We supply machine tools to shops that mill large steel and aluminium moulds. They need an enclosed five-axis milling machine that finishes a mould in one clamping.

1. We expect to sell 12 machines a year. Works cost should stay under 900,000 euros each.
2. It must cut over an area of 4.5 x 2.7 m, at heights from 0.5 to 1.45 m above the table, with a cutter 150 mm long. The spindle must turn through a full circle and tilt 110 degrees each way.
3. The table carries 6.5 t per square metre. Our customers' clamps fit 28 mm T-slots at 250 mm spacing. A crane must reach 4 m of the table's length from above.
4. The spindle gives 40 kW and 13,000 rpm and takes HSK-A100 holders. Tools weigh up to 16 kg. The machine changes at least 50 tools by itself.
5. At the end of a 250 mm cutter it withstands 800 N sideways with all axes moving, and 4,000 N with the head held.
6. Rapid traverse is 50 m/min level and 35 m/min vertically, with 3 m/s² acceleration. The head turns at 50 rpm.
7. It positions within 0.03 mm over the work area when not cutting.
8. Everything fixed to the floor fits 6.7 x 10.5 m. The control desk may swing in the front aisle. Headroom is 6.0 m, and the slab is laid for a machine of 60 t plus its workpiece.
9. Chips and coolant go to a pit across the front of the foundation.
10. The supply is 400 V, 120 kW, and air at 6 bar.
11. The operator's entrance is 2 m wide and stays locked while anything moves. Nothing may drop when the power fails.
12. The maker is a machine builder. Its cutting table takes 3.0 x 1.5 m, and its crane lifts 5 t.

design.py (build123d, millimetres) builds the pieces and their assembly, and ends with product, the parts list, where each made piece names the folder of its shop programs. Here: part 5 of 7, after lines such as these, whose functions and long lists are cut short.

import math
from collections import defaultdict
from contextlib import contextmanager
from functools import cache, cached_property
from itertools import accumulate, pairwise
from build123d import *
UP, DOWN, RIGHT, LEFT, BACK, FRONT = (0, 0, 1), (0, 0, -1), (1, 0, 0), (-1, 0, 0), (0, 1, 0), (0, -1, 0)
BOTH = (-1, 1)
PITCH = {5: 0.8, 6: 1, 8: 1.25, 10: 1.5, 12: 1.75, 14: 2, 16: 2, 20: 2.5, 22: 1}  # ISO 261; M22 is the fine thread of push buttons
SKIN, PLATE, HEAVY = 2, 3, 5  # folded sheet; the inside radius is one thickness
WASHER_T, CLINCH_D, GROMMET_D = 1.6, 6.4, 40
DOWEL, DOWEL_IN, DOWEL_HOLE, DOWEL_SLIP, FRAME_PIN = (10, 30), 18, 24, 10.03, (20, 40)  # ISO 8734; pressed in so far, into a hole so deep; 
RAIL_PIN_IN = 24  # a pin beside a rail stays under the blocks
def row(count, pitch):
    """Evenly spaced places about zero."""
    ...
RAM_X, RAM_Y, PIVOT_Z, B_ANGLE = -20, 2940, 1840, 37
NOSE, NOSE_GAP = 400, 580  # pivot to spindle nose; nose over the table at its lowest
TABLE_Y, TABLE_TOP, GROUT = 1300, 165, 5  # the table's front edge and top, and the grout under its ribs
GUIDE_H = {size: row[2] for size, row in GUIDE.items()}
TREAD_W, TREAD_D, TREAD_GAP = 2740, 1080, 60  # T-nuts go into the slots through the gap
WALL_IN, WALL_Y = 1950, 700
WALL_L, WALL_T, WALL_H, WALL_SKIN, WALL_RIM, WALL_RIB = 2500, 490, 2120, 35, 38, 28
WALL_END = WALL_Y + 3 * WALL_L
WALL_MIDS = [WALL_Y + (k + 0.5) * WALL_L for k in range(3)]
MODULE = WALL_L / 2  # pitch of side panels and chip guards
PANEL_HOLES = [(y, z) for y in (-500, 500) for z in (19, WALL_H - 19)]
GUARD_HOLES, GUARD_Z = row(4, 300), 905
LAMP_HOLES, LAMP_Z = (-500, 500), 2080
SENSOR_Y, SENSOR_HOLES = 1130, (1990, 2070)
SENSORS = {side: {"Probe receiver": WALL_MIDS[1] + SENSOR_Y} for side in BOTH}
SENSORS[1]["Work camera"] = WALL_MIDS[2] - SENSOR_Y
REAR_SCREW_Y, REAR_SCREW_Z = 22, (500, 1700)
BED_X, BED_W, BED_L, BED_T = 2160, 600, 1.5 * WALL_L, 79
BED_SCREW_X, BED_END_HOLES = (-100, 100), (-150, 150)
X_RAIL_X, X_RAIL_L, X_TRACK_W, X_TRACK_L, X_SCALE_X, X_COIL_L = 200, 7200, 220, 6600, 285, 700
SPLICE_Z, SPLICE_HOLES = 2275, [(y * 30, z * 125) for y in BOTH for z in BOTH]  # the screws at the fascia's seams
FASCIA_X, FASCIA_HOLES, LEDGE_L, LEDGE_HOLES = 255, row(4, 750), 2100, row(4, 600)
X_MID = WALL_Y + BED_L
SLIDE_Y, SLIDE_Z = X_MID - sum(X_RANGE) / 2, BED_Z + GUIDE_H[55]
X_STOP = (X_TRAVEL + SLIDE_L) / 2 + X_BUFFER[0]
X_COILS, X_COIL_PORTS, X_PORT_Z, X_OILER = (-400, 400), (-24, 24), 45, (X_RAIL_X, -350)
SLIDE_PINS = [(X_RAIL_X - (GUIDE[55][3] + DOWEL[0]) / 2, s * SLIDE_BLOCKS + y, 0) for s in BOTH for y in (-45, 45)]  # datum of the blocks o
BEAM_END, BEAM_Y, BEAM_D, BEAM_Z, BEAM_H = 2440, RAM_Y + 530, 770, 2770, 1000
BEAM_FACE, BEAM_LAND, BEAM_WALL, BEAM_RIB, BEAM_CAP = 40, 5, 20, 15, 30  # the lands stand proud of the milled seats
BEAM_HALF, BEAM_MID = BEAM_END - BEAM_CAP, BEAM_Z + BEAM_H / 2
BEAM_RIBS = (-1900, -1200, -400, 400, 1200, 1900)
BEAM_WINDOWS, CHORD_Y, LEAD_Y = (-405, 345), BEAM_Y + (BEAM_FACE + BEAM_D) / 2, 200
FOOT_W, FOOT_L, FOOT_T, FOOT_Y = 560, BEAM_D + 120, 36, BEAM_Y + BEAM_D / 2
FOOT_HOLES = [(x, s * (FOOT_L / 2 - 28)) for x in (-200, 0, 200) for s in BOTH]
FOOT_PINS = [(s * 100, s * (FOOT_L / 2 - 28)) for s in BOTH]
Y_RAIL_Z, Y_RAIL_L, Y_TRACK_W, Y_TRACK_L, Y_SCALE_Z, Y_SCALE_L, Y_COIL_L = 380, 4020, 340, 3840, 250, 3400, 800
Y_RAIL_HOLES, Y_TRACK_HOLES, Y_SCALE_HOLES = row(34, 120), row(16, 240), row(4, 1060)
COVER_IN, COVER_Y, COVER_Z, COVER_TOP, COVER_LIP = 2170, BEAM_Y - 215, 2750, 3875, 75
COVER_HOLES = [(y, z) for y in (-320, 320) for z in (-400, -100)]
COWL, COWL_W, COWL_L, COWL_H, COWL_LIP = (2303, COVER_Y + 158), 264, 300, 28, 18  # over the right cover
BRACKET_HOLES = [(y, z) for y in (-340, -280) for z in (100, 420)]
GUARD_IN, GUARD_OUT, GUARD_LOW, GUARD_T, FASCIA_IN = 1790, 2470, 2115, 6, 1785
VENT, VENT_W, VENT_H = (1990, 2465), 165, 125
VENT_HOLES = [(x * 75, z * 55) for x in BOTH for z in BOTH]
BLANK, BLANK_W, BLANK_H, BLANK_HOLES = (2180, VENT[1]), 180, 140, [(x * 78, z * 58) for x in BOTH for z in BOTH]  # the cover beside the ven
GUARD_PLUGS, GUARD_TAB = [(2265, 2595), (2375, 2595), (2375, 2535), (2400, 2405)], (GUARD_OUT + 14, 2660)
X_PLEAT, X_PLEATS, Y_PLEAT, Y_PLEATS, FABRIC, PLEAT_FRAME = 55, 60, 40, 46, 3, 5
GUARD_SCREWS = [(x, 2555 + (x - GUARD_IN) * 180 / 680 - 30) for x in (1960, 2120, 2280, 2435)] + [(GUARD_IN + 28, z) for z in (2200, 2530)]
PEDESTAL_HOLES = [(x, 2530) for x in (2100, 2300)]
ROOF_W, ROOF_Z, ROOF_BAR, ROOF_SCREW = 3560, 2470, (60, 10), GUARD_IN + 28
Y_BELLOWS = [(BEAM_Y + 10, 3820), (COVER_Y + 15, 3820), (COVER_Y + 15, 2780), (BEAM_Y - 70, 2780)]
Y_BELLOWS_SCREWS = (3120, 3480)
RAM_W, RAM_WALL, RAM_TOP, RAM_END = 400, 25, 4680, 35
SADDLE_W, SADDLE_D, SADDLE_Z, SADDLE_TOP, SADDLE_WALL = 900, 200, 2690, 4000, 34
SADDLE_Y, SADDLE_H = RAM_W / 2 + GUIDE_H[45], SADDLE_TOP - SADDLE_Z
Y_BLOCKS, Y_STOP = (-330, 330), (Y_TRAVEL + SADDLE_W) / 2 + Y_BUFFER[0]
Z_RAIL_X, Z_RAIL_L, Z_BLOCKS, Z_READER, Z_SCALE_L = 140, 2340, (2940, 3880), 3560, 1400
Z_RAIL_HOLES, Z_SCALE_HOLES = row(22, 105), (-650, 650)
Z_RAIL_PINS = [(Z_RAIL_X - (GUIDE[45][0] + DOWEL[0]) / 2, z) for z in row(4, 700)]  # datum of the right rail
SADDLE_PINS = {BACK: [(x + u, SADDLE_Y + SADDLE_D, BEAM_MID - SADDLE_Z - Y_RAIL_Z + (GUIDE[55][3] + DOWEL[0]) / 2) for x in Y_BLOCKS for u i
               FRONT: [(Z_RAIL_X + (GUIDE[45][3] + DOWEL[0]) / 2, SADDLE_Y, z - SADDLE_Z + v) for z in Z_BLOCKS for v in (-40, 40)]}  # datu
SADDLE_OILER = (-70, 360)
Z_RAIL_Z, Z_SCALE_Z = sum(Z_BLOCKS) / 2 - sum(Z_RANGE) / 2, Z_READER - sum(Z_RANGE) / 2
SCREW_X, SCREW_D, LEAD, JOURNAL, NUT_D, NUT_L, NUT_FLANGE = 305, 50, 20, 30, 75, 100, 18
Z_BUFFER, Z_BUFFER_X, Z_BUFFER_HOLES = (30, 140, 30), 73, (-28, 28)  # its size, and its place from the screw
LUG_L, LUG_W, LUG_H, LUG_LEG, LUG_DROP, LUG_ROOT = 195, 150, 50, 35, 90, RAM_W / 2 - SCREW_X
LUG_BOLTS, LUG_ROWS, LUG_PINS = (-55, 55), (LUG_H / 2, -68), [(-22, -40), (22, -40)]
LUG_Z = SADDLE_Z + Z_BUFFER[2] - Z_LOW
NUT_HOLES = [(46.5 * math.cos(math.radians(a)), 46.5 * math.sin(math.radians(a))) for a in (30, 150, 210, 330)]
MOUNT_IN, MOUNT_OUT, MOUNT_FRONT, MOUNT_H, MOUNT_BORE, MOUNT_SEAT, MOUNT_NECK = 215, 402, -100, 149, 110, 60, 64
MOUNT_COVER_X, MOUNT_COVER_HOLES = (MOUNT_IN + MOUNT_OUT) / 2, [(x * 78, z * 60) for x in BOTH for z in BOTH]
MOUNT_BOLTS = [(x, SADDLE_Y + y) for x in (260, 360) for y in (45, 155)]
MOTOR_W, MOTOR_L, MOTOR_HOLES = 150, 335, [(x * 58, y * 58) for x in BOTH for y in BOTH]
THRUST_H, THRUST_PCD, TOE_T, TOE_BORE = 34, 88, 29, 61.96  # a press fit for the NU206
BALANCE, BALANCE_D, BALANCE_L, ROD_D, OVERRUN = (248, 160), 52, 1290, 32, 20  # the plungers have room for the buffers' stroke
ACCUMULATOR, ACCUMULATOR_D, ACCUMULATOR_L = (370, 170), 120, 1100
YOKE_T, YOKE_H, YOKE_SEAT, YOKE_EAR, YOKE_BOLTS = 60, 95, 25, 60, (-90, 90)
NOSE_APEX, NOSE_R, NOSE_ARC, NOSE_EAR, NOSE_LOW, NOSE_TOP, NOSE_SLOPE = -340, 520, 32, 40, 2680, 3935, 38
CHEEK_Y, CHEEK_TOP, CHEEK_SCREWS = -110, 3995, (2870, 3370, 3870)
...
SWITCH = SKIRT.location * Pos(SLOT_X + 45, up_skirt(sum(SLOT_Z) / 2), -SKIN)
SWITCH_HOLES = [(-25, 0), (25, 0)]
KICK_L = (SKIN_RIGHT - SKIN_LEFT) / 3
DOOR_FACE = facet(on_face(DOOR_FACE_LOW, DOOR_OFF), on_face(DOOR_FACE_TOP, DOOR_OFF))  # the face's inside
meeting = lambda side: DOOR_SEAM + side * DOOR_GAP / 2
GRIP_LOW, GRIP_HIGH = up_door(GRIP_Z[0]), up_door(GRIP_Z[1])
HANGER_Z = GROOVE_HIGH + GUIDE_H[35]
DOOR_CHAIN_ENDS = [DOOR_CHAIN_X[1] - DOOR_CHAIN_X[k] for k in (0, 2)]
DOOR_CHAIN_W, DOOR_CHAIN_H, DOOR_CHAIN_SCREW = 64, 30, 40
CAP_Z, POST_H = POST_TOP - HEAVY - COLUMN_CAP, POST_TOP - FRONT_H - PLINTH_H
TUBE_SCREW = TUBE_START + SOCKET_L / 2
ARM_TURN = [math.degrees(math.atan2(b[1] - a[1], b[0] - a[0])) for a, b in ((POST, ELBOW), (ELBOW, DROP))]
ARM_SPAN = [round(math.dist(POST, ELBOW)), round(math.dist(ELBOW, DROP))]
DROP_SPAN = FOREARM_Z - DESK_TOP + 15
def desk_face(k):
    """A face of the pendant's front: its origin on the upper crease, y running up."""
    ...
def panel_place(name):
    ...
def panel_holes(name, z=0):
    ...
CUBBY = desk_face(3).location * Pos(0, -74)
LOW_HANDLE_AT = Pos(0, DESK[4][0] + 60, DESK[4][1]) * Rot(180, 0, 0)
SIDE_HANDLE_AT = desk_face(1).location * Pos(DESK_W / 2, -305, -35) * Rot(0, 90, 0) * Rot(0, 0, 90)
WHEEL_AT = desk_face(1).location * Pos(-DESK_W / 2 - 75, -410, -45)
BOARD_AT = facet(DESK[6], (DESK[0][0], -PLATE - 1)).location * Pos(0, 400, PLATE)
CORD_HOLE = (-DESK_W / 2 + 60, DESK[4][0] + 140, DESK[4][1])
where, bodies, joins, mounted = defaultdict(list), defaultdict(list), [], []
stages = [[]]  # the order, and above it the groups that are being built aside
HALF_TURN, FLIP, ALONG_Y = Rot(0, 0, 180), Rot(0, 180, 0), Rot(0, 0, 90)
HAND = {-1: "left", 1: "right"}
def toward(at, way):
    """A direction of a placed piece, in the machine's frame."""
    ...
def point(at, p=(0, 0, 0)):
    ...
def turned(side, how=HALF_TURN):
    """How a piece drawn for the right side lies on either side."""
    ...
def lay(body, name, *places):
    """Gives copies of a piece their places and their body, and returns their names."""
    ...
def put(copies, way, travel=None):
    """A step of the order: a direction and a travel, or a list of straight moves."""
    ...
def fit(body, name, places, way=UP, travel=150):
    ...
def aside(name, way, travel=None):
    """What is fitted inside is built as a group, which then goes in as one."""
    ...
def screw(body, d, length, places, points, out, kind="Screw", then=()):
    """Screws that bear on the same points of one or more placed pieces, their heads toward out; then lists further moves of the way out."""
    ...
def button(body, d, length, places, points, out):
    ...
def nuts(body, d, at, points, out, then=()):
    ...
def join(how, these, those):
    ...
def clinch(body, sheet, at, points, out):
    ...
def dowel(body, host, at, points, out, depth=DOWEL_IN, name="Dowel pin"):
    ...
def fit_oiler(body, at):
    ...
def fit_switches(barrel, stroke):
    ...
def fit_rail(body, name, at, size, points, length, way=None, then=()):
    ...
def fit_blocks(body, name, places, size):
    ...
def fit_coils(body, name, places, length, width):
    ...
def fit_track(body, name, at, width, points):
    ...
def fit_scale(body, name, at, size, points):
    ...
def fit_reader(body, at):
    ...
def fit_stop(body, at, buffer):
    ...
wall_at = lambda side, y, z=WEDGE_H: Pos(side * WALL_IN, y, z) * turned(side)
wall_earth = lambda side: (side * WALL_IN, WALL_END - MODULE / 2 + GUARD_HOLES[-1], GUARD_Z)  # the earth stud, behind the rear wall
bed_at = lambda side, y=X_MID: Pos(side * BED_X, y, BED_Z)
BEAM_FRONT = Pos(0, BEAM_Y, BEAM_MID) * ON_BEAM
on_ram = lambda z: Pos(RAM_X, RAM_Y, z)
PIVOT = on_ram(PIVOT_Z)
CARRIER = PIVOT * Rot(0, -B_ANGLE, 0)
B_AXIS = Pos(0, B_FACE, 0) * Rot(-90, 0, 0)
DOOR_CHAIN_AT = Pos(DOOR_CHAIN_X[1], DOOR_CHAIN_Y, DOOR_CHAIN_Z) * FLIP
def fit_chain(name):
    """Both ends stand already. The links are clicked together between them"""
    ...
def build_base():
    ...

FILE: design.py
def build_work_area():
    """Chip troughs, lamps and the rear wall with its shutter."""
    for side in BOTH:
        walls = [wall_at(side, WALL_Y + (k + 0.5) * MODULE, 0) for k in range(5)]
        with aside(f"{HAND[side]} trough", [(0, 0, 20), (-side * 150, 0, 400), (0, 0, 2300)]):
            guards = [fit("frame", "Chip guard", at)[0] for at in walls]
            joins.extend([*pair, "weld"] for pair in pairwise(guards))
            for k in range(3):
                liner = fit("frame", "Trough liner", Pos(side * AUGER_X, WALL_Y + (k + 0.5) * LINER_L, SKIN))
                join("weld", liner, guards[2 * k:2 * k + 1])
            join("weld", guards[-1:], fit("frame", "Trough end", Pos(side * AUGER_X, REAR_Y - SKIN / 2) * turned(side), BACK, 50))
        button("frame", 8, 16, walls, [(-SKIN, y, GUARD_Z) for y in GUARD_HOLES], LEFT)
        fascias = [bed_at(side, y) * turned(side) for y in WALL_MIDS]
        for at in fascias:
            fit("frame", "Wall fascia", at, [(0, 0, -10), (-side * 300, 0, 0)], None)
        button("frame", 8, 16, fascias, [(-FASCIA_X, y, -BED_T - PLATE) for y in FASCIA_HOLES], DOWN)
        ledges = [bed_at(side, X_MID + y) * turned(side) for y in row(3, LEDGE_L)]
        for at in ledges:
            fit("frame", "Bellows ledge", at, (side, 0, 0))
        button("frame", 8, 16, ledges, [(BED_W / 2 + PLATE, y, -BED_T / 2) for y in LEDGE_HOLES], RIGHT)
        inward = Plane(origin=(0, 0, 0), x_dir=FRONT, z_dir=LEFT).location
        splices = [wall_at(side, y + WALL_L / 2, SPLICE_Z) * Pos(FASCIA_IN - WALL_IN, 0) * inward for y in WALL_MIDS[:2]]
        fit("frame", "Fascia splice", splices, UP, 400)
        button("frame", 5, 2 * PLATE, splices, level(SPLICE_HOLES, PLATE), UP)
        lamps = [wall_at(side, y, LAMP_Z) * inward for y in WALL_MIDS[:2]]
        fit("frame", "Work lamp", lamps, [(-side * 3, 0, 0), (0, 0, -100), (-side * 250, 0, 0)], None)
        screw("frame", 8, 20, lamps, [(x, 0, 5) for x in LAMP_HOLES], UP, then=[(-side * 200, 0, 0)])
        for name, y in SENSORS[side].items():
            at = wall_at(side, y, sum(SENSOR_HOLES) / 2) * inward
            fit("frame", name, at, (-side, 0, 0), 250)
            screw("frame", 8, 20, at, [(0, z - sum(SENSOR_HOLES) / 2, 6) for z in SENSOR_HOLES], UP)
        panels = [wall_at(side, WALL_Y + (k + 0.5) * MODULE) * Pos(WALL_T, 0) for k in range(6)]
        fit("frame", "Side panel", panels, (side, 0, 0))
        button("frame", 6, 12, panels, [(SKIN, y, z) for y, z in PANEL_HOLES], RIGHT)
    rear = Pos(0, REAR_Y, 0)
    for side in BOTH:
        fit("frame", f"{HAND[side].title()} rear panel", rear, BACK, 1400)
        button("frame", 8, 16, rear, [(side * (WALL_IN - SKIN), REAR_SCREW_Y, z) for z in REAR_SCREW_Z], (-side, 0, 0))
        hatch = rear * Pos(side * REAR_HATCH[0], 0, REAR_HATCH[1]) * Rot(90, 0, 0)
        fit("frame", "Rear hatch", hatch, FRONT)
        button("frame", 5, 12, hatch, level(REAR_HATCH_HOLES, SKIN), UP)
        nuts("frame", 5, hatch, level(REAR_HATCH_HOLES, -SKIN), DOWN)
    for z in (0, REAR_H / 2):
        fit("frame", "Middle rear panel", rear * Pos(0, 0, z), BACK, 1400)
    seams = [(x, REAR_SCREW_Y, z) for x in REAR_SEAMS for z in REAR_TIES]
    button("frame", 8, 12, rear * Pos(SKIN, 0), seams[:-3], RIGHT)
    for side in BOTH:
        stand, auger = Pos(side * AUGER_X, REAR_Y + SKIN), f"{HAND[side]} auger"
        with aside(f"{auger} stand", BACK, 1400):
            foot = fit("frame", "Auger foot", stand)
            join("weld", foot, fit("frame", "Auger plate", stand, FRONT))
        mounted.extend(foot)
        at = stand * Pos(0, AUGER_PLATE_T, AUGER_Z) * Rot(90, 0, 0)
        put(lay("frame", "Auger gearmotor", at) + lay(auger, "Auger shaft", at * ALONG_Y), BACK, 1400)
        button("frame", 8, 30, at, level(AUGER_HOLES, AUGER_PLATE_T + 2 * SKIN), UP)
        fit(auger, "Auger", at * ALONG_Y, [(0, -110, 0), (-side * 150, 0, 400), (0, 0, 2300)], None)
        screw(auger, 12, 80, at * ALONG_Y, [(AUGER_HUB / 2, 0, AUGER_PIN)], RIGHT)
    barrel = Pos(SHUTTER_DRIVE[0], REAR_Y + SKIN, SHUTTER_DRIVE[1]) * ON_RAM
    carriage = Pos(0, 0, -SHUTTER_LIFT / 2) * barrel
    put(lay("frame", "Shutter cylinder", barrel) + lay("shutter", "Shutter carriage", carriage), BACK, 1400)
    screw("frame", 8, 45, barrel, rodless_holes(SHUTTER_LIFT, GUIDE_H[35] - 14), UP)
    nuts("frame", 8, barrel, rodless_holes(SHUTTER_LIFT, -SKIN), DOWN)
    fit_switches(barrel, SHUTTER_LIFT)
    fit("shutter", "Shutter", Pos(point(carriage, (0, 0, GUIDE_H[35]))), BACK, 1400)
    screw("shutter", 8, 12, carriage, [(x, 0, GUIDE_H[35] + SKIN) for x in RODLESS_HOLES], UP)
    fit("frame", "Shutter guide", rear, BACK, 1400)
    button("frame", 8, 16, rear * Pos(2 * SKIN, 0), seams[-3:], RIGHT)
    nuts("frame", 8, rear * Pos(-SKIN, 0), seams, LEFT)
    for side in BOTH:
        button("frame", 8, 12, Location(), [wall_earth(side)], (-side, 0, 0))
    # Both are grouted in with the table. Under the tread plate lies the foundation's pit, whose cross conveyor takes chips and coolant from the troughs' open ends.
    mounted.extend(fit("frame", "Tread plate", Pos(0, TABLE_Y - TREAD_GAP, 0), UP, 300) + fit("frame", "Rear deck", rear, UP, 300))


def build_magazine():
    with aside("stand", BACK, 1300):
        bed = fit("frame", "Magazine bed", Pos(MAG_X, STAND_Y, STAND_H))
        halves = [fit("frame", "Magazine stand", Pos(MAG_X, STAND_Y, 0) * turned(side), DOWN)[0] for side in BOTH]
    join("weld", bed, halves)
    mounted.extend(halves)
    for side in BOTH:
        line = Pos(MAG_X + side * MAG_RAIL_X, 0, STAND_H)
        fit_rail("frame", "Magazine rail", line * Pos(0, STAND_Y) * ALONG_Y, 35, MAG_RAIL_HOLES, 30)
        blocks = [line * Pos(0, MAG_Y + y) * ALONG_Y for y in MAG_BLOCKS]
        fit("sled", "Light block", blocks, BACK, 700)
    barrel = Pos(MAG_X + MAG_DRIVE_X, MAG_DRIVE_Y, STAND_H) * ALONG_Y
    carriage = barrel * Pos(MAG_STROKE / 2, 0)
    put(lay("frame", "Magazine cylinder", barrel) + lay("sled", "Magazine carriage", carriage), UP, 150)
    screw("frame", 8, 45, barrel, rodless_holes(MAG_STROKE, GUIDE_H[35] - 14), UP)
    fit_switches(barrel, MAG_STROKE)
    top = GUIDE_H[35] + SLED_T
    fit("sled", "Magazine sled", Pos(MAG_X, MAG_Y, STAND_H + GUIDE_H[35]))
    screw("sled", 10, 65, where["Light block"][:], block_holes(35, top), UP)
    screw("sled", 8, 60, carriage, [(x, 0, top) for x in RODLESS_HOLES], UP)
    indexer = Pos(MAG_X, MAG_Y, STAND_H + top)
    put(lay("sled", "Indexer", indexer) + lay("carousel", "Indexer output", indexer), UP, 450)
    screw("sled", 12, 40, indexer, level(INDEXER_HOLES, 20), UP)
    disc = indexer * Pos(0, 0, INDEXER_H)
    fit("carousel", "Carousel", disc)
    screw("carousel", 12, 35, disc, circle(INDEXER_PCD, 4, CAROUSEL_T), UP)
    for name, rings, ear in (("Tool fork", FORKS, FORK_EAR), ("Tool pot", POTS, POT_EAR)):
        pockets = [disc * at for at in pocket_places(rings)]
        fit("carousel", name, pockets, UP, 60)
        button("carousel", 6, 16, pockets, pocket_screw(ear, POCKET_SEAT), UP)
    cage, back = Pos(MAG_X, CAGE_Y), Pos(MAG_X, CAGE_Y + CAGE_L / 2)
    with aside("cage", BACK, 2000):
        sides = [fit("frame", "Cage side", cage * turned(-side) * Pos(-CAGE_W / 2, 0), (side, 0, 0)) for side in BOTH]
        for side, sheet in zip(BOTH, sides):
            clinch("frame", sheet, back, [(x, -SKIN, z) for x, z in CAGE_HOLES if side * x > 0], FRONT)
        lid = fit("frame", "Cage lid", cage * Pos(0, 0, CAGE_H + SKIN))
        join("weld", lid, sides[0] + sides[1])
        join("weld", fit("frame", "Shutter hood", Pos(0, REAR_Y), FRONT), lid + sides[0] + sides[1])
    mounted.extend(sides[0] + sides[1])
    fit("frame", "Cage back", back, BACK)
    button("frame", 5, 8, back, [(x, SKIN, z) for x, z in CAGE_HOLES], BACK)


def build_beam():
    for side in BOTH:
        bed = bed_at(side, SLIDE_Y)
        sole = bed * Pos(0, 0, GUIDE_H[55])
        under = {kind: [bed * at for at in places] for kind, places in slide_fittings().items()}
        with aside(f"{HAND[side]} slide", BACK, 5600):
            slide = fit("beam", "End slide", sole)
            dowel("beam", slide, sole, SLIDE_PINS, DOWN)
            dowel("beam", slide, Pos(side * BED_X, FOOT_Y, BEAM_Z - FOOT_T), level(FOOT_PINS, 0), UP, FRAME_PIN[1] / 2, "Frame pin")
            fit_oiler("beam", sole * Pos(X_OILER) * ALONG_Y * FLIP)
            fit_blocks("beam", "Roller block", under["blocks"], 55)
            fit_blocks("beam", "Rail clamp", under["clamps"], 55)
            fit_coils("beam", "X coil", under["coils"], X_COIL_L, X_TRACK_W)
            fit_reader("beam", bed * Pos(-side * X_SCALE_X, 0, GUIDE_H[55]) * ALONG_Y)
        for end in BOTH:
            fit_stop("frame", bed_at(side, X_MID + end * X_STOP) * Rot(0, 0, -90 * end), "End buffer")
    inside = BEAM_Y + BEAM_FACE
    with aside("crossbeam", UP, 300):  # welded, annealed at 600 C, and then milled
        faces = [fit("beam", "Beam face", BEAM_FRONT * turned(side))[0] for side in BOTH]
        halves = lambda at: [at * turned(side) * Pos(BEAM_HALF / 2, 0) for side in BOTH]
        chords = lambda z, way: [fit("beam", "Beam chord", at, way)[0] for at in halves(Pos(0, CHORD_Y, z))]
        low = chords(BEAM_Z, DOWN)
        across = [Plane(origin=(x - BEAM_RIB / 2, inside + (BEAM_D - BEAM_FACE - BEAM_WALL) / 2, BEAM_MID), x_dir=BACK, z_dir=RIGHT).location for x in BEAM_RIBS]
        ribs = fit("beam", "Beam rib", across, BACK, 800)
        back = [fit("beam", "Beam back", at, BACK)[0] for at in halves(Pos(0, BEAM_D, 0) * BEAM_FRONT)]
        high = chords(BEAM_Z + BEAM_H - BEAM_WALL, UP)
        for k, side in enumerate(BOTH):
            face = faces[k:k + 1]
            end = fit("beam", "Beam end", Pos(side * (BEAM_HALF + BEAM_CAP / 2) - BEAM_CAP / 2, FOOT_Y, BEAM_MID), (side, 0, 0))
            foot = fit("beam", "Beam foot", Pos(side * BED_X, FOOT_Y, BEAM_Z - FOOT_T), DOWN)
            join("weld", [low[k], high[k]], face + [back[k]] + end)
            join("weld", ribs[3 * k:3 * k + 3], face + [low[k], back[k], high[k]])
            join("weld", end, face + [back[k]] + foot)  # dressed flush under the end cover
            join("weld", foot, face + [low[k]])
        joins.extend([*pair, "weld"] for pair in (faces, low, back, high))
    screw("beam", 20, 65, [Pos(side * BED_X, FOOT_Y, BEAM_Z) for side in BOTH], level(FOOT_HOLES, 0), UP)
    for side in BOTH:
        fit_rail("beam", "Y rail", BEAM_FRONT * Pos(0, side * Y_RAIL_Z), 55, Y_RAIL_HOLES, 50)
    fit_track("beam", "Y magnet track", BEAM_FRONT, Y_TRACK_W, Y_TRACK_HOLES)
    fit_scale("beam", "Y scale", BEAM_FRONT * Pos(0, Y_SCALE_Z), 55, Y_SCALE_HOLES)


def build_saddle_and_ram():
    on = {kind: [on_ram(SADDLE_Z) * at for at in places] for kind, places in saddle_fittings().items()}
    with aside("saddle with blocks", RIGHT, 3100):
        saddle = fit("saddle", "Saddle", on_ram(SADDLE_Z))
        for out, pins in SADDLE_PINS.items():
            dowel("saddle", saddle, on_ram(SADDLE_Z), pins, out)
        fit_oiler("saddle", on_ram(SADDLE_TOP) * Pos(SADDLE_OILER))
        fit_blocks("saddle", "Roller block", on["blocks"], 55)
        fit_blocks("saddle", "Rail clamp", on["clamps"], 55)
        fit_coils("saddle", "Y coil", on["coil"], Y_COIL_L, Y_TRACK_W)
        fit_blocks("saddle", "Ram block", on["ram blocks"], 45)
        for at in on["readers"]:
            fit_reader("saddle", at)
    for side in BOTH:
        fit_stop("beam", BEAM_FRONT * Pos(side * Y_STOP, 0) * turned(-side), "Saddle buffer")
    axis = lambda side, z: on_ram(z) * Pos(side * SCREW_X, 0)
    spinning = {side: f"{HAND[side]} screw" for side in BOTH}
    shaft = {}
    with aside("ram with screws", UP, 1800):
        ram = fit("ram", "Ram", on_ram(RAM_Z))
        dowel("ram", ram, on_ram(Z_RAIL_Z), [(x, RAM_W / 2, z) for x, z in Z_RAIL_PINS], BACK, RAIL_PIN_IN)
        fit_scale("ram", "Z scale", on_ram(Z_SCALE_Z) * Pos(0, RAM_W / 2) * ON_RAM, 45, Z_SCALE_HOLES)
        for side in BOTH:
            fit_rail("ram", "Z rail", on_ram(Z_RAIL_Z) * Pos(side * Z_RAIL_X, RAM_W / 2) * ON_RAM, 45, Z_RAIL_HOLES, 45)
            lug = axis(side, LUG_Z) * turned(side)
            dowel("ram", ram, lug, [(LUG_ROOT, y, z) for y, z in LUG_PINS], RIGHT, FRAME_PIN[1] / 2, "Frame pin")
            fit("ram", "Nut lug", lug, (side, 0, 0))
            for z, grip in zip(LUG_ROWS, (LUG_L, LUG_LEG)):
                screw("ram", 16, grip + RAM_WALL, lug, [(LUG_ROOT + grip, y, z) for y in LUG_BOLTS], RIGHT)
            for pad in (lug * Pos(Z_BUFFER_X, 0) * FLIP, lug * Pos(Z_BUFFER_X, 0, LUG_H)):
                fit("ram", "Ram buffer", pad, toward(pad, UP), 50)
                screw("ram", 6, 16, pad, [(0, y, 4) for y in Z_BUFFER_HOLES], UP, then=[toward(pad, (0, 0, 20))])
            shaft[side] = lay(spinning[side], "Ball screw", axis(side, THRUST_Z))
            put(shaft[side] + lay("ram", "Ball nut", lug), DOWN, 1900)
            screw("ram", 10, 65, lug, level(NUT_HOLES, LUG_H), UP)
    for side in BOTH:
        bolts = [(side * x, y) for x, y in MOUNT_BOLTS]
        toe = fit("saddle", "Screw toe", axis(side, SADDLE_Z - TOE_T / 2) * turned(side, FLIP), DOWN)
        screw("saddle", 16, 60, on_ram(SADDLE_Z), level(bolts, -TOE_T), DOWN)
        seat = axis(side, SADDLE_Z - 22)
        outer, inner = put(lay("saddle", "Toe bearing outer", seat) + lay(spinning[side], "Toe bearing inner", seat), DOWN, 60)
        join("press", [outer], toe)
        join("press", [inner], shaft[side])
        fit("saddle", "Accumulator", on_ram(SADDLE_Z) * Pos(side * ACCUMULATOR[0], ACCUMULATOR[1]), UP, 1400)
        balance = Pos(side * BALANCE[0], BALANCE[1])
        put(lay("saddle", "Balance cylinder", on_ram(SADDLE_Z) * balance) + lay("ram", "Balance rod", on_ram(RAM_TOP + YOKE_SEAT) * balance), UP, 2100)
        thrust = axis(side, THRUST_Z)
        with aside(f"{HAND[side]} motor mount", UP, 800):
            fit("saddle", "Motor mount", axis(side, SADDLE_TOP + MOUNT_H / 2) * turned(side, FLIP))
            put(lay("saddle", "Thrust bearing outer", thrust) + lay(spinning[side], "Thrust bearing inner", thrust), DOWN, 80)
            screw("saddle", 8, 40, thrust, circle(THRUST_PCD, 4, 10), DOWN)
        screw("saddle", 20, 180, on_ram(MOTOR_Z), level(bolts, 0), UP)
        fit(spinning[side], "Lock nut", thrust * Pos(0, 0, THRUST_H))
        with aside(f"{HAND[side]} coupling", UP, 150):
            coupling = fit(spinning[side], "Coupling", axis(side, COUPLING_Z) * turned(side))
            screw(spinning[side], 6, 25, axis(side, COUPLING_Z) * turned(side), COUPLING_SCREWS, RIGHT)
        motor = axis(side, MOTOR_Z)
        rotor = put(lay("saddle", "Z motor", motor) + lay(spinning[side], "Z motor shaft", motor), UP, 600)[1:]
        screw("saddle", 10, 35, motor, level(MOTOR_HOLES, 16), UP)
        join("clamp", coupling, shaft[side] + rotor)
        cover = on_ram(SADDLE_TOP + MOUNT_H / 2) * Pos(side * MOUNT_COVER_X, MOUNT_FRONT) * Rot(90, 0, 0)
        fit("saddle", "Mount cover", cover, FRONT)
        button("saddle", 5, 10, cover, level(MOUNT_COVER_HOLES, SKIN), UP)
    yoke = on_ram(RAM_TOP) * Pos(0, BALANCE[1])
    fit("ram", "Yoke", yoke)
    screw("ram", 12, 50, yoke, [(side * BALANCE[0], 0, YOKE_EAR) for side in BOTH], UP)
    fit("ram", "Chain arm", yoke * Pos(0, 0, YOKE_H))
    screw("ram", 16, 130, yoke, [(x, 0, YOKE_H + HEAVY) for x in YOKE_BOLTS], UP)
    plugs = yoke * Pos(0, PLUG_Y, YOKE_H + HEAVY)
    fit("ram", "Head coupling", plugs)
    screw("ram", 8, 12, plugs, level(PLUG_HOLES, 6), UP)


def build_y_chain():
    shelf, root = Pos(0, BEAM_Y + BEAM_D, Y_TRAY_Z), on_ram(Y_ARM_Z) * Pos(Y_ARM_X, SADDLE_Y + SADDLE_D)
    fit("beam", "Y chain tray", shelf, BACK, 300)
    screw("beam", 8, 20, shelf, [(x, PLATE, BEAM_MID - Y_TRAY_Z) for x in Y_TRAY_SCREWS], BACK)
    with aside("saddle arm", [(0, 20, 0), (0, 0, 300)]):
        join("weld", fit("saddle", "Saddle arm foot", root), fit("saddle", "Saddle arm", root, BACK))
    screw("saddle", 10, 25, root, [(x, Y_FOOT_T, z) for x, z in Y_FOOT_HOLES], BACK)
    ends = [(0, y, 0) for y in Y_CHAIN_SCREWS]
    fit("beam", "Y chain fixed end", Y_CHAIN.place)
    screw("beam", 8, 20, Pos(Y_ARM_X, Y_CHAIN_Y, Y_TRAY_Z + CHAIN_BAR), ends, UP)
    nuts("beam", 8, Pos(Y_ARM_X, Y_CHAIN_Y, Y_TRAY_Z - PLATE), ends, DOWN)
    fit("saddle", "Y chain moving end", Y_CHAIN.places[-1], DOWN)
    screw("saddle", 8, 20, root * Pos(-Y_ARM_OFF, Y_ARM_END, -CHAIN_BAR), ends, DOWN)
    nuts("saddle", 8, root * Pos(-Y_ARM_OFF, Y_ARM_END, HEAVY), ends, UP)
    fit_chain("Y chain")


def build_rotary_drive(axis, fixed, turning, still, spun):
    """The cartridge of C or B; still and spun are the places of its fixed and its turning parts."""
    out, back = toward(still, DOWN), toward(still, UP)
    with aside(f"{axis} drive", out, 600):
        dowel(fixed, fit(fixed, "Bearing disc", still), still, level(DISC_PINS, DISC_BACK), UP)
        fit(fixed, "Motor jacket", still, back)
        screw(fixed, 8, 65, still, circle(JACKET_PCD, RING_SCREWS, DISC_Z + 10), DOWN)
        put(lay(fixed, "Roller ring outer", still) + lay(turning, "Roller ring inner", spun), out, 60)
        screw(fixed, 10, 40, still, circle(RING_OUT_PCD, RING_SCREWS, DISC_Z + RING_SINK), DOWN)
        with aside(f"{axis} shaft", out, 320):
            shaft = fit(turning, "Drive shaft", spun)
            join("press", shaft, fit(turning, "Face seal", spun, back, 300))
            dowel(turning, shaft, spun, level(FLANGE_PINS, 0), DOWN)
        screw(turning, 10, 35, spun, circle(RING_IN_PCD, RING_SCREWS, 12), DOWN)
        fit(fixed, "Torque stator", still, back, 230)
        fit(turning, "Torque rotor", spun, back, 230)
        hub = fit(turning, "Rotor hub", spun, back)
        screw(turning, 12, 80, spun, circle(HUB_PCD, RING_SCREWS, HUB_END), UP)
        screw(turning, 8, 30, spun, circle(ROTOR_PCD, RING_SCREWS, HUB_Z + 14), UP)
        fit(fixed, "Jacket cap", still, back)
        screw(fixed, 8, 40, still, circle(JACKET_PCD, RING_SCREWS, CAP_RIM), UP)
        fit(fixed, "Rotary clamp", still, back)
        screw(fixed, 8, 60, still, circle(STATOR_PCD, RING_SCREWS, CLAMP_END, 15), UP)
        join("press", fit(turning, "Encoder ring", spun, back), hub)
        heads = [still * turned(side) for side in BOTH]  # opposite heads cancel the drum's run-out and tilt
        fit(fixed, "Encoder scanner", heads, back)
        screw(fixed, 5, 20, heads, level(SCANNER_HOLES, CLAMP_END + 14), UP)
    screw(fixed, 10, 75, still, circle(DISC_PCD, RING_SCREWS, DISC_Z, 15), DOWN, then=[toward(still, (0, 0, -450))])

def build_head():
    build_rotary_drive("C", "ram", "head", PIVOT * Pos(0, 0, C_FACE), PIVOT * Pos(0, 0, C_FACE))
    fit("head", "Head arm", PIVOT, DOWN, 300)
    screw("head", 10, 120, PIVOT, level(FLANGE_HOLES, DRUM_Z), DOWN)
    build_rotary_drive("B", "head", "carrier", PIVOT * B_AXIS, CARRIER * B_AXIS)
    fit("head", "Arm cover", PIVOT * Pos(0, ARM_BACK), BACK, 1000)
    button("head", 6, 16, PIVOT, [(x, ARM_BACK + HEAVY, z) for x, z in ARM_COVER_HOLES], BACK)
    top, nose = toward(CARRIER, UP), toward(CARRIER, DOWN)
    bearing = lambda kind, z, way=top: put(lay("carrier", f"{kind} bearing outer", CARRIER * Pos(0, 0, z)) + lay("spindle", f"{kind} bearing inner", CARRIER * Pos(0, 0, z)), way, 480)
    with aside("motor spindle", FRONT, 400):
        housing = fit("carrier", "Spindle carrier", CARRIER)
        join("press", housing, fit("carrier", "Spindle stator", CARRIER, top, 350))
        dowel("carrier", housing, CARRIER, HUB_DOWELS, BACK)
        with aside("spindle core", nose, 420):
            shaft = fit("spindle", "Spindle shaft", CARRIER)
            join("press", fit("spindle", "Key ring", CARRIER * Pos(0, 0, HSK_DEPTH - NOSE), nose, 80), shaft)
            for k in range(2):
                join("press", bearing("Front", NOSE_SEAT + k * FRONT_BEARING[2])[1:], shaft)
            join("press", fit("spindle", "Bearing sleeve", CARRIER, top, 420), shaft)
            fit("carrier", "Nose housing", CARRIER, top, 480)
            join("press", fit("spindle", "Spindle rotor", CARRIER, top, 360), shaft)
            fit("carrier", "Nose cap", CARRIER, nose)
            screw("carrier", 6, 20, CARRIER, circle(NOSE_PCD, 6, NOSE_SEAT - 12, 30), DOWN)
            segments = [CARRIER * Rot(0, 0, 60 * k) for k in range(6)]
            gripper = [fit("spindle", "Gripper segment", at, [toward(at, (-3.5, 0, 0)), toward(at, (0, 0, -120))], None)[0] for at in segments]
            drawbar = fit("spindle", "Drawbar", CARRIER, nose, 520)
            fit("spindle", "Tool", CARRIER * Pos(0, 0, -NOSE), nose, 70)  # the nut is set with a tool in the socket
            collapse = (-RELEASE * math.tan(math.radians(CONE_ANGLE)), 0, 0)  # released, the drawbar stands forward and the claws fall in
            stages[-1][-1]["aside"] = {drawbar[0]: toward(CARRIER, (0, 0, -RELEASE)), **{copy: toward(at, collapse) for copy, at in zip(gripper, segments)}}
            fit("spindle", "Spring stack", CARRIER, top, 350)
            fit("spindle", "Drawbar nut", CARRIER, top)
        screw("carrier", 8, 30, CARRIER, circle(CARRIER_PCD, 8, CARRIER_LOW - 14, 22.5), DOWN)
        with aside("shield with bearing", top, 150):
            shield = fit("carrier", "Rear shield", CARRIER)
            outer, inner = bearing("Rear", REAR_SEAT, nose)
            join("press", [outer], shield)
        join("press", [inner], shaft)
        screw("carrier", 8, 25, CARRIER, circle(CARRIER_PCD, 4, SHIELD_TOP, 22.5), UP)
        join("press", fit("spindle", "Spindle encoder", CARRIER, top), shaft)
        fit("carrier", "Release unit", CARRIER, top)
        screw("carrier", 6, 20, CARRIER, circle(RELEASE_PCD, 4, SHIELD_TOP + 10, 45), UP)
        fit("carrier", "Spindle cap", CARRIER, top, 200)
        fit("carrier", "Washer M6", [CARRIER * Pos(p) for p in circle(60, 2, RELEASE_TOP + 4)], top, 20)
        button("carrier", 6, 16, CARRIER, circle(60, 2, RELEASE_TOP + 4 + WASHER_T), UP)
        fit("carrier", "Coolant nozzle", CARRIER * Pos(CARRIER_PCD / 2, 0, CARRIER_LOW - 14), nose, 100)
        join("glue", housing, fit("carrier", "Hose seal", CARRIER, BACK, 20))
        fit("carrier", "Carrier hub", CARRIER, BACK, 150)
        screw("carrier", 10, 35, CARRIER, [(x, HUB_FLOOR, z) for x, z in HUB_SCREWS], BACK)
    screw("carrier", 10, 50, CARRIER, [(x, CARRIER_W / 2, z) for x, z in FLANGE_HOLES], FRONT)


def fit_roof_bar(body, at):
    bar = fit(body, "Roof bar", at, toward(at, UP), 30)
    button(body, 6, 16, at, [(side * ROOF_SCREW, 0, ROOF_BAR[1]) for side in BOTH], UP)
    return bar


def build_gantry_covers():
    with aside("hood", FRONT, 450):
        join("weld", fit("ram", "Ram hood", on_ram(HOOD_LOW)), fit("ram", "Hood lid", on_ram(HOOD_TOP)))
        hatch = on_ram(HATCH_Z) * Pos(0, HOOD_Y) * Rot(90, 0, 0)
        fit("ram", "Hood hatch", hatch, FRONT)
        button("ram", 5, 12, hatch, level(HATCH_HOLES, SKIN), UP)
        nuts("ram", 5, hatch, level(HATCH_HOLES, -SKIN), DOWN)
        bar = hatch * Pos(0, STIFFENER_Z - HATCH_Z, -SKIN)
        fit("ram", "Hood stiffener", bar, BACK, 400)
        button("ram", 5, 10, bar, level(STIFFENER_HOLES, SKIN), UP)
    for side in BOTH:
        out = (side, 0, 0)
        button("ram", 6, 12, on_ram(0), [(side * HOOD_SIDE, y, z) for y, z in HOOD_SCREWS], out)
        with aside(f"{HAND[side]} cheek", out, 200):
            cheek = fit("saddle", "Saddle cheek", on_ram(CHEEK_SCREWS[1]) * turned(side, FLIP))
            clinch("saddle", cheek, on_ram(0), [Vector(*nose_line(side, NOSE_EAR / 2), z) - nose_out(side) * 2 * SKIN for z in CHEEK_SCREWS], -nose_out(side))
        button("saddle", 6, 12, on_ram(0), [(side * (SADDLE_W / 2 + SKIN), SADDLE_Y + 30, z) for z in CHEEK_SCREWS], out)
    with aside("saddle cover", FRONT, 200):
        join("weld", fit("saddle", "Saddle front", on_ram(NOSE_LOW)), fit("saddle", "Saddle lid", on_ram(NOSE_LOW) * NOSE_LID.location))
    for side in BOTH:
        out, hand = (side, 0, 0), HAND[side].title()
        button("saddle", 5, 8, on_ram(0), [(*nose_line(side, NOSE_EAR / 2), z) for z in CHEEK_SCREWS], nose_out(side))
        end = Pos(side * BEAM_END, FOOT_Y, BEAM_MID)
        if side < 0:
            fit("beam", "Left beam cover", end, out, 320)
        else:
            with aside("cover with cowl", out, 320):
                join("weld", fit("beam", "Right beam cover", end), fit("beam", "Beam cowl", Pos(*COWL, COVER_TOP)))
        button("beam", 8, 16, end, [(side * SKIN, y, z) for y, z in COVER_HOLES], out)
        join("glue", ["Saddle-1"], fit("beam", f"{hand} bellows", Pos(RAM_X + SADDLE_W / 2 if side > 0 else -COVER_IN, BEAM_Y, BEAM_MID), FRONT, 900))
        button("beam", 6, 8, Location(), [(side * (COVER_IN + SKIN), Y_BELLOWS[1][0] + Y_PLEAT / 2, z) for z in Y_BELLOWS_SCREWS], out)
    bracket = Pos(BEAM_END + SKIN, FOOT_Y, BEAM_MID)
    fit("beam", "Chain bracket", bracket, RIGHT)
    screw("beam", 8, 20, bracket, [(HEAVY, y, z) for y, z in BRACKET_HOLES], RIGHT)
    fit("beam", "Z chain fixed end", Z_CHAIN.place)
    screw("beam", 8, 20, Pos(0, CHORD_Y), level(Z_CHAIN_SCREWS, BEAM_Z + BEAM_H + CHAIN_BAR), UP)
    fit("ram", "Z chain moving end", Z_CHAIN.places[-1], DOWN)
    screw("ram", 8, 20, Pos(RAM_X, CHORD_Y), level(Z_CHAIN_SCREWS, RAM_TOP + YOKE_H - CHAIN_BAR), DOWN)
    nuts("ram", 8, Pos(RAM_X, CHORD_Y), level(Z_CHAIN_SCREWS, RAM_TOP + YOKE_H + HEAVY), UP)
    fit_chain("Z chain")
    plate = lambda side, end, y: bed_at(side, y + end * GUARD_T / 2) * turned(side)
    pedestal = lambda side, end: plate(side, end, FOOT_Y + end * FOOT_L / 2)
    draws = {(side, -1): fit("beam", "Bellows plate", pedestal(side, -1), FRONT, 100) for side in BOTH}
    with aside("plates with roof bar", [(0, 400, 0), (0, 0, 1600)]):
        draws.update({(side, 1): fit("beam", "Bellows plate", pedestal(side, 1), BACK) for side in BOTH})
        moving_bar = fit_roof_bar("beam", Pos(0, FOOT_Y + FOOT_L / 2, ROOF_Z) * Rot(90, 0, 0))
    for side in BOTH:
        for end, which in zip(BOTH, X_BELLOWS):
            out, outer, far = (0, end, 0), (0, end * side, 0), plate(side, end, X_MID + end * BED_L)
            face = lambda points, way: on_guard(points, way * side * GUARD_T / 2)
            screw("beam", 8, 20, pedestal(side, end), face(PEDESTAL_HOLES, end), outer)
            fit("frame", "Guard plate", far, out, 100)
            button("frame", 8, 20, far, [(x, end * side * GUARD_T / 2, -BED_T / 2) for x in BED_END_HOLES], outer)
            for name, middle, screws, grip in (("Vent filter", VENT, VENT_HOLES, 4), ("Guard cover", BLANK, BLANK_HOLES, SKIN)):
                at = far * Plane(origin=face([middle], end)[0], x_dir=RIGHT, z_dir=outer).location
                fit("frame", name, at, out, 50)
                button("frame", 5, grip + GUARD_T, at, level(screws, grip), UP)
            button("frame", 6, 8, far, face(GUARD_PLUGS, end), outer)  # close the tapped holes for the shipping braces
            join("glue", draws[side, end], fit("frame", f"{which.title()} bellows", bed_at(side, sum(X_BELLOWS[which]) / 2) * turned(side), UP, 700))
            button("frame", 6, 12, far, face(GUARD_SCREWS, end), outer)
    fixed_bar = fit_roof_bar("frame", Pos(0, WALL_END + GUARD_T, ROOF_Z) * Rot(-90, 0, 0))
    join("glue", moving_bar + fixed_bar, fit("beam", "Roof", Pos(0, WALL_END + GUARD_T, ROOF_Z), UP, 400))
    legs = [Pos(X_CHAIN_X, TRAY_Y + y, 0) for y in TRAY_LEGS]
    for k, leg in enumerate(legs, 1):
        with aside(f"leg {k}", RIGHT, 600):
            foot = fit("frame", "Leg plate", leg)
            join("weld", fit("frame", "Tray leg", leg), foot + fit("frame", "Leg plate", leg * Pos(0, 0, TRAY_Z - LEG_PLATE)))
        mounted.extend(foot)
    fit("frame", "Chain tray", Pos(X_CHAIN_X, TRAY_Y, TRAY_Z), RIGHT, 650)
    fit("frame", "X chain fixed end", X_CHAIN.place)
    for leg, under, length in zip(legs, (0, CHAIN_BAR), (12, 20)):
        screw("frame", 8, length, leg, [(x, 0, TRAY_Z + PLATE + under) for x in TRAY_HOLES], UP)
    fit("beam", "X chain moving end", X_CHAIN.places[-1], FRONT)
    screw("beam", 8, 20, Pos(X_CHAIN_X, BRACKET_Y - CHAIN_BAR), [(x, 0, z) for x, z in X_CHAIN_SCREWS], FRONT)
    nuts("beam", 8, Pos(X_CHAIN_X, BRACKET_Y + HEAVY), [(x, 0, z) for x, z in X_CHAIN_SCREWS], BACK)
    fit_chain("X chain")
    box = legs[1] * Pos(0, LEG_TUBE[1] / 2)
    fit("frame", "Connector box", box, BACK, 250)
    manifold = legs[1] * HALF_TURN * Pos(0, LEG_TUBE[1] / 2)
    fit("frame", "Fluid manifold", manifold, FRONT, 250)
    for at in (box, manifold):
        screw("frame", 8, 12, at, [(x, 4, z) for x, z in BOX_HOLES], BACK)


def build_front():
    here = Location()
    with aside("column", UP, 300):
        foot = fit("frame", "Column foot", Pos(POST))
        join("weld", fit("frame", "Post column", Pos(POST)), foot + fit("frame", "Column cap", Pos(*POST, CAP_Z)))
    mounted.extend(foot)
    with aside("front", FRONT, 900):
        ribs = fit("frame", "Housing rib", [Pos(x, 0) for x in HOUSING_RIBS])
        sill = fit("frame", "Sill", Pos(SILL_LEFT, SILL_Y, GROOVE_HIGH), FRONT, 300)
        kicks = [fit("frame", "Kick plate", Pos(BAYS[0] + k * KICK_L, 0), FRONT, 300)[0] for k in range(3)]
        skirts = [fit("frame", f"{which} skirt", here, FRONT, 300)[0] for which in ("Left", "Middle", "Right")]
        for name, at, points, grip, length in (("Skirt hatch", SLOT_HATCH, SLOT_HATCH_HOLES, SKIN, 12), ("Door switch", SWITCH, SWITCH_HOLES, 6, 16)):
            fit("frame", name, at, toward(at, UP), 30)
            button("frame", 5, length, at, level(points, grip), UP)
            nuts("frame", 5, at, level(points, -SKIN), DOWN)
        skins = [fit("frame", f"{which} housing skin", Pos(x, 0), FRONT, 1000)[0] for which, x in zip(("Left", "Inner", "Outer"), BAYS)]
        ends = [fit("frame", f"{HAND[side].title()} housing end", Pos(x, 0), (side, 0, 0))[0] for side, x in zip(BOTH, (FRONT_LEFT, FRONT_RIGHT))]
        join("weld", sill, ribs + skirts + ends[1:])
        joins.extend([a, b, "weld"] for a, b in [*zip(kicks, skirts), *zip(kicks, kicks[1:]), skins[1:]])
        join("weld", skins[:1], ribs[:2])
        join("weld", skins[1:2], ribs[2:4])
        join("weld", skins[2:], ribs[3:])
        join("weld", ribs[2:3], fit("frame", "Handrail", Pos(BAYS[1], *HANDRAIL_AT), LEFT))
        for k in (0, -1):
            join("weld", [ends[k]], [skins[k], skirts[k]])
        mounted.extend(kicks)
    join("glue", skins[:1], fit("frame", "Accent panel", FACE.location * Pos(ACCENT_X, 0), FRONT))
    for k, side in enumerate(BOTH):
        middle, length = SILL_RAILS[k]
        groove = lambda drop: [(0, -78, 0), (0, 0, -drop), (0, -400, 0)]
        fit_rail("frame", f"{HAND[side].title()} sill rail", Pos(middle, SILL_Y, GROOVE_HIGH), 35, rail_screws(length, 5), 30, [(0, 0, 5), *groove(70)], groove(100))
    for k, side in enumerate(BOTH):
        hand, door = HAND[side].title(), f"{HAND[side]} door"
        for x in DOOR_BLOCKS[k][::-side]:
            fit(door, "Light block", Pos(x, SILL_Y, GROOVE_HIGH), [(DOOR_SEAM - x, 0, 0), (0, 0, 100), (0, -400, 0)], None)
        middle, length = TOP_RAILS[k]
        top = Pos(middle, TOP_RAIL_Y, FRONT_H)
        fit_rail("frame", f"{hand} top rail", top, 35, rail_screws(length, 4), 30)
        nuts("frame", 8, top, [(x, 0, -SKIN) for x in rail_screws(length, 4)], DOWN)
        fit(door, "Light block", Pos(TOP_BLOCKS[k], TOP_RAIL_Y, FRONT_H), (-side, 0, 0), 300)
    for k, (x, end) in enumerate(DOOR_STOPS, 1):
        at, out = Pos(x, SILL_Y, GROOVE_HIGH) * turned(-end), [(DOOR_SEAM - x, 0, 0), (0, -400, 0)]
        with aside(f"door stop {k}", [(0, 0, 70), *out]):
            fit("frame", "Door stop", at)
            fit("frame", "Door buffer", at * facing((-DOOR_STOP / 2, 0, DOOR_STOP_EYE), RIGHT), (end, 0, 0), 110)
        screw("frame", 8, 60, at, [(0, y, DOOR_STOP) for y in DOOR_STOP_HOLES], UP, then=out)


def build_door(side):
    k, hand, door, face = int(side > 0), HAND[side].title(), f"{HAND[side]} door", DOOR_FACE.location
    inward = toward(face, DOWN)
    hangers = [Pos(x, SILL_Y, HANGER_Z) for x in DOOR_BLOCKS[k]]
    with aside(f"{door} leaf", FRONT, 900):
        skins = fit(door, f"{hand} door face", face) + fit(door, f"{hand} door crown", Location()) + fit(door, f"{hand} door apron", Location(), DOWN)
        join("weld", skins[:1], skins[1:])
        ribs = fit(door, "Door rib", [Pos(x, 0) for x in DOOR_RIBS[k]], BACK, 800)
        join("weld", skins, ribs)
        for rib, hanger in zip(ribs, fit(door, "Door hanger", hangers, BACK, 300)):
            join("weld", [hanger], [rib, skins[2]])
        grip = face * Pos(meeting(side), (GRIP_LOW + GRIP_HIGH) / 2) * turned(side)
        pocket = fit(door, "Grip pocket", grip, (-side, 0, 0))
        join("weld", pocket, skins[:1] + fit(door, "Grip bar", grip * Pos(GRIP_BAR[0], 0, -GRIP_D / 3) * Rot(90, 0, 0), toward(face, UP)))
        border = fit(door, f"{hand} window frame", face, inward)
        join("glue", border, skins[:1] + fit(door, f"{hand} pane", face, inward))
    tongue, lock = (Pos(LOCKS[k] - side * off, SILL_Y, z) * turned(-side) for off, z in ((0, HANGER_Z + HANGER_T), (LOCK_OFF, GROOVE_HIGH + DOOR_STOP)))
    from_inside = [(0, 1100, 0), (0, 0, 2600)]
    fit(door, "Lock tongue", tongue, [(0, 0, 30), *from_inside], None)
    screw(door, 10, 25, tongue, block_holes(35)[:2] + block_holes(35, PLATE)[2:], UP, then=from_inside)
    screw(door, 10, 25, hangers[k], block_holes(35, HANGER_T), UP, then=from_inside)
    fit("frame", "Door lock", lock, [(0, 0, 1), (-side * 34, 0, 0), (0, 0, 20), *from_inside], None)
    screw("frame", 6, 35, lock, [(LOCK_SCREWS, y, LOCK_H - 8) for y in LOCK_HOLES], UP, then=from_inside)
    button(door, 10, 16, Pos(TOP_BLOCKS[k], TOP_RAIL_Y, DOOR_TOP), block_holes(35, SKIN), UP)
    if side > 0:
        fit("frame", "Chain anchor", Pos(DOOR_CHAIN_X[2], DOOR_CHAIN_Y + 2 * DOOR_CHAIN_R + DOOR_CHAIN_H / 2, FRONT_H))
        screw("frame", 8, 16, Location(), level(SMALL_CHAIN_HOLES, FRONT_H + PLATE), UP)
        nuts("frame", 8, Location(), level(SMALL_CHAIN_HOLES, FRONT_H - SKIN), DOWN)
        fit("frame", "Door chain", DOOR_CHAIN_AT)
        eye = DOOR_CHAIN_AT * Pos(DOOR_CHAIN_ENDS[1] + DOOR_CHAIN_SCREW, 2 * DOOR_CHAIN_R + DOOR_CHAIN_H / 2)
        button("frame", 6, 12, eye, [(0, -SKIN, 0)], FRONT)
        nuts("frame", 6, eye, [(0, PLATE, 0)], BACK)


def build_steps():
    inner = Pos(STEP_X, 0)
    fit("frame", "Inner step", inner, [(0, 20, 0), (0, 0, 30), (0, 1100, 0), (0, 0, 2600)], None)
    button("frame", 8, 16, inner, [(x, HEAVY, GROOVE_HIGH - SILL_W / 2) for x in STEP_HOLES], BACK)
    mounted.extend(fit("frame", "Outer step", Pos(STEP_X, OUTER_STEP_Y), FRONT, 800))


ARM = Pos(*POST, ARM_Z) * Rot(0, 0, ARM_TURN[0])
FOREARM = ARM * Pos(ARM_SPAN[0], 0, ELBOW_RISE) * Rot(0, 0, ARM_TURN[1] - ARM_TURN[0])
CORNER = FOREARM * Pos(ARM_SPAN[1], 0) * HALF_TURN
PENDANT = Pos(point(CORNER, (0, 0, DESK_TOP - FOREARM_Z)))


def pin_tube(body, at):
    """The two screws in a coupling's mouth."""
    for side in BOTH:
        button(body, 6, 20, at, [(TUBE_SCREW, side * SOCKET / 2, 0)], (0, side, 0))


def fit_handle(name, at, span, then=()):
    with aside(name.lower(), toward(at, UP), 100):
        tube = fit("pendant", f"{name} tube", at)
        for side in BOTH:
            fit("pendant", "Handle end", at * turned(side) * Pos(span / 2, 0), toward(at, (side, 0, 0)), 50)
    screw("pendant", 8, 16, at, [(side * span / 2, 0, -PLATE) for side in BOTH], DOWN, then=then)


def build_pendant():
    plinth, cap = Pos(*POST, FRONT_H), Pos(*POST, CAP_Z)
    with aside("post", [(0, 160, 0), (800, 0, 0)]):
        join("weld", fit("frame", "Post", plinth * Pos(0, 0, PLINTH_H)), fit("frame", "Post plinth", [plinth * turned(side) for side in BOTH], DOWN))
    screw("frame", 8, 16, plinth, level(PLINTH_HOLES, HEAVY), UP)
    nuts("frame", 8, plinth, level(PLINTH_HOLES, -SKIN), DOWN)
    back = Pos(POST[0], FRONT_D)
    with aside("service panel", BACK, 150):
        fit("frame", "Housing back", back)
        fit("frame", "Grommet", back * facing((BACK_PORT[0], SKIN, BACK_PORT[1]), BACK), BACK, 20)
    button("frame", 8, 12, back, [(x, SKIN, z) for x, z in [*BACK_SCREWS, EARTH_STUD]], BACK)
    put(lay("frame", "Post swivel base", Pos(*POST, ARM_Z)) + lay("arm", "Post swivel head", ARM), UP, 150)
    for side in BOTH:
        screw("frame", 12, 40, cap, [(x, y, 0) for x, y in POST_BOLTS if side * y > 0], DOWN, then=[(0, side * 150, 0)])
    for side in BOTH:
        fit("frame", "Post face", plinth * Pos(0, side * (POST_D + HEAVY) / 2), [(0, side * 40, 0), (0, 0, 15), (800, 0, 0)], None)
        button("frame", 6, 12, cap, [(x, side * (POST_D / 2 + HEAVY), COLUMN_CAP / 2) for x in POST_SCREWS], (0, side, 0))
    elbow = ARM * Pos(ARM_SPAN[0], 0) * HALF_TURN
    fit("arm", "First arm tube", ARM, toward(ARM, RIGHT))
    pin_tube("arm", ARM)
    put(lay("arm", "Elbow base", elbow) + lay("forearm", "Elbow head", FOREARM), toward(ARM, RIGHT), 150)
    pin_tube("arm", elbow)
    fit("forearm", "Second arm tube", FOREARM, toward(FOREARM, RIGHT))
    pin_tube("forearm", FOREARM)
    fit("forearm", "Arm corner", CORNER, toward(FOREARM, RIGHT))
    pin_tube("forearm", CORNER)
    drop = CORNER * Rot(0, 90, 0)
    fit("forearm", "Drop tube", drop, DOWN)
    pin_tube("forearm", drop)
    with aside("control desk", DOWN, 400):
        shell = fit("pendant", "Pendant shell", PENDANT)
        for panel in PANELS:
            clinch("pendant", shell, PENDANT * panel_place(panel), panel_holes(panel, -PLATE), DOWN)
        top = fit("pendant", "Pendant top plate", PENDANT, RIGHT, 550)
        join("weld", shell, top + fit("pendant", "Pendant cubby", PENDANT * CUBBY, RIGHT, 550))
        with aside("back with board", RIGHT, 550):
            back, board = fit("pendant", "Pendant back", PENDANT), PENDANT * BOARD_AT
            fit("pendant", "Board spacer", [board * Pos(hole) for hole in BOARD_HOLES], toward(board, UP), 30)
            button("pendant", 5, 10, board, level(BOARD_HOLES, -PLATE), DOWN)
            fit("pendant", "Pendant board", board * Pos(0, 0, SPACER), toward(board, UP), 30)
            button("pendant", 5, 10, board, level(BOARD_HOLES, SPACER + BOARD_T), UP)
        sides = [fit("pendant", "Pendant side", PENDANT * Pos(side * (DESK_W - PLATE) / 2, 0), (side, 0, 0))[0] for side in BOTH]
        join("weld", sides, shell + back + top)
        holder = fit("pendant", "Wheel holder", PENDANT * WHEEL_AT, LEFT)
        join("weld", holder, sides[:1])
        put(lay("pendant", "Pendant swivel base", PENDANT) + lay("forearm", "Pendant swivel head", CORNER * Pos(0, 0, DESK_TOP - FOREARM_Z)), UP, 150)
        screw("pendant", 8, 25, PENDANT, circle(SWIVEL_PCD, 4, -PLATE - DESK_PLATE, 45), DOWN, then=[(0, -90, 0), (0, 0, -200), (0, -600, 0)])
        fit("pendant", "Signal tower", PENDANT * Pos(TOWER), UP, 50)
        nuts("pendant", 12, PENDANT, [(*TOWER, -PLATE)], DOWN)
        fit("pendant", "Cord gland", PENDANT * Pos(CORD_HOLE), DOWN, 50)
        nuts("pendant", 12, PENDANT * Pos(CORD_HOLE), [(0, 0, PLATE)], UP, [(100, 0, 0), (0, 0, 600)])
        fit_handle("Side handle", PENDANT * SIDE_HANDLE_AT, SIDE_HANDLE, [(-200, 0, 0), toward(desk_face(1).location, (0, 0, 500))])
        fit_handle("Low handle", PENDANT * LOW_HANDLE_AT, LOW_HANDLE)
        units = {"screen": ("Screen unit", "Display"), "machine": ("Machine panel", "Machine keys"), "keyboard": ("Keyboard", "Letter keys", "Axis keys", "Number keys")}
        for panel, names in units.items():
            at = PENDANT * panel_place(panel)
            case, *overlays = put([lay("pendant", name, at)[0] for name in names], toward(at, UP), 100)
            join("glue", [case], overlays)  # keys and display sit in their unit as sold
            button("pendant", 5, 10, at, panel_holes(panel, PANEL_T), UP)
        at = PENDANT * panel_place("machine")
        for name, (x, y) in BUTTONS.items():
            fit("pendant", name, at * Pos(x, y, PANEL_T), toward(at, UP), CONTACT_L + 10)
        at = PENDANT * WHEEL_AT
        join("magnet", holder, put([lay("pendant", name, at)[0] for name in ("Handwheel", "Handwheel keys", "Handwheel display", "Handwheel stop")], toward(at, UP), 100)[:1])
        fit("forearm", "Clamp lever", PENDANT * facing((0, -70, 32), FRONT), FRONT, 50)
    pin_tube("forearm", drop * Pos(DROP_SPAN, 0) * HALF_TURN)


def build_machine():
    build_base()
    build_work_area()
    build_magazine()
    build_beam()
    build_saddle_and_ram()
    build_y_chain()
    build_head()
    build_gantry_covers()
    build_front()
    for side in BOTH:
        build_door(side)
    build_steps()
    build_pendant()


# ---------------------------------------------------------------- Materials, bought units and cables

WHITE, PALE, DARK, LIME, SLATE = "#e4e4e8 paint", "#c9c9cd paint", "#2b2d31 paint", "#a9b81e paint", "#55575c paint"
IRON, STRUCTURAL, MILD, SHEET, C45, STAINLESS = "cast iron", "structural steel S355", "mild steel S235", "steel DC01", "steel C45", "stainless steel 304"
BLACK, BRIGHT, ALLOY = "#1c1d22 plastic", "steel", "aluminium"
POWER, SIGNAL, HOSE, EARTH = "#1b1c20 rubber", "#3c4a3c rubber", "#1646d8 plastic", "#8fb81e plastic"

MADE = {
    (IRON, PALE): ["Table section", "End slide", "Saddle", "Ram"],
    (IRON, WHITE): ["Wall section"],
    (IRON, SLATE): ["Head arm"],
    (IRON, "#d4d4d8 paint"): ["Spindle carrier", "Carrier hub"],
    (STRUCTURAL, BRIGHT): ["Rail bed", "Nut lug", "Screw toe"],
    (STRUCTURAL, PALE): ["Beam face", "Beam chord", "Beam back", "Beam rib", "Beam end", "Beam foot", "Motor mount", "Yoke", "Magazine sled", "Carousel"],
    (STRUCTURAL, WHITE): ["Trough liner", "Post column", "Column foot", "Column cap"],
    (MILD, PALE): ["Stop block", "Guard plate", "Bellows plate", "Roof bar", "Hood stiffener", "Chain bracket", "Chain arm", "Tread plate", "Tray leg", "Leg plate", "Magazine stand", "Magazine bed",
                   "Sill", "Pendant top plate", "Housing rib", "Door rib", "Door hanger", "Door stop", "Rear deck", "Auger plate", "Auger foot", "Saddle arm", "Saddle arm foot",
                   "Inner step", "Outer step"],
    (MILD, WHITE): ["Post plinth", "Post", "Post face", "First arm tube", "Second arm tube", "Drop tube"],
    (MILD, SLATE): ["Arm cover"],
    (MILD, LIME): ["Grip bar", "Handrail"],
    (SHEET, WHITE): ["Side panel", "Chip guard", "Left rear panel", "Middle rear panel", "Right rear panel", "Shutter", "Shutter guide", "Cage side", "Cage lid", "Cage back",
                     "Left housing skin", "Inner housing skin", "Outer housing skin",
                     "Left housing end", "Right housing end", "Housing back", "Left door face", "Right door face", "Left door crown", "Right door crown", "Left door apron", "Right door apron",
                     "Ram hood", "Hood lid", "Hood hatch", "Chain anchor", "Trough end", "Shutter hood", "Wall fascia", "Fascia splice", "Rear hatch"],
    (SHEET, PALE): ["Left skirt", "Middle skirt", "Right skirt", "Skirt hatch", "Left beam cover", "Right beam cover", "Saddle front", "Saddle lid", "Saddle cheek", "Chain tray",
                    "Pendant shell", "Pendant back", "Pendant side", "Pendant cubby", "Wheel holder", "Y chain tray", "Bellows ledge", "Guard cover", "Mount cover", "Beam cowl"],
    (SHEET, DARK): ["Kick plate", "Left window frame", "Right window frame"],
    (SHEET, LIME): ["Grip pocket"],
    (STAINLESS, "stainless steel"): ["Accent panel", "Side handle tube", "Low handle tube"],
    (C45, BRIGHT): ["Bearing disc", "Drive shaft", "Motor jacket", "Jacket cap", "Rotor hub", "Nose housing", "Nose cap", "Bearing sleeve"],
    (C45, LIME): ["Rear shield"],
    ("alloy steel 42CrMo4", BRIGHT): ["Spindle shaft", "Key ring"],
    ("PA12", PALE): ["Spindle cap"],
    ("FR4", "green plastic"): ["Pendant board"],
}


def tapped(d, points, out, depth, pitch=None):
    return [{"male": False, "d": d, "pitch": pitch or PITCH[d], "from": list(p), "to": list(Vector(p) - Vector(out) * depth)} for p in points]


def thread(d, z0, z1, pitch=None, male=True):
    return [{"male": male, "d": d, "pitch": pitch or PITCH[d], "from": [0, 0, z0], "to": [0, 0, z1]}]
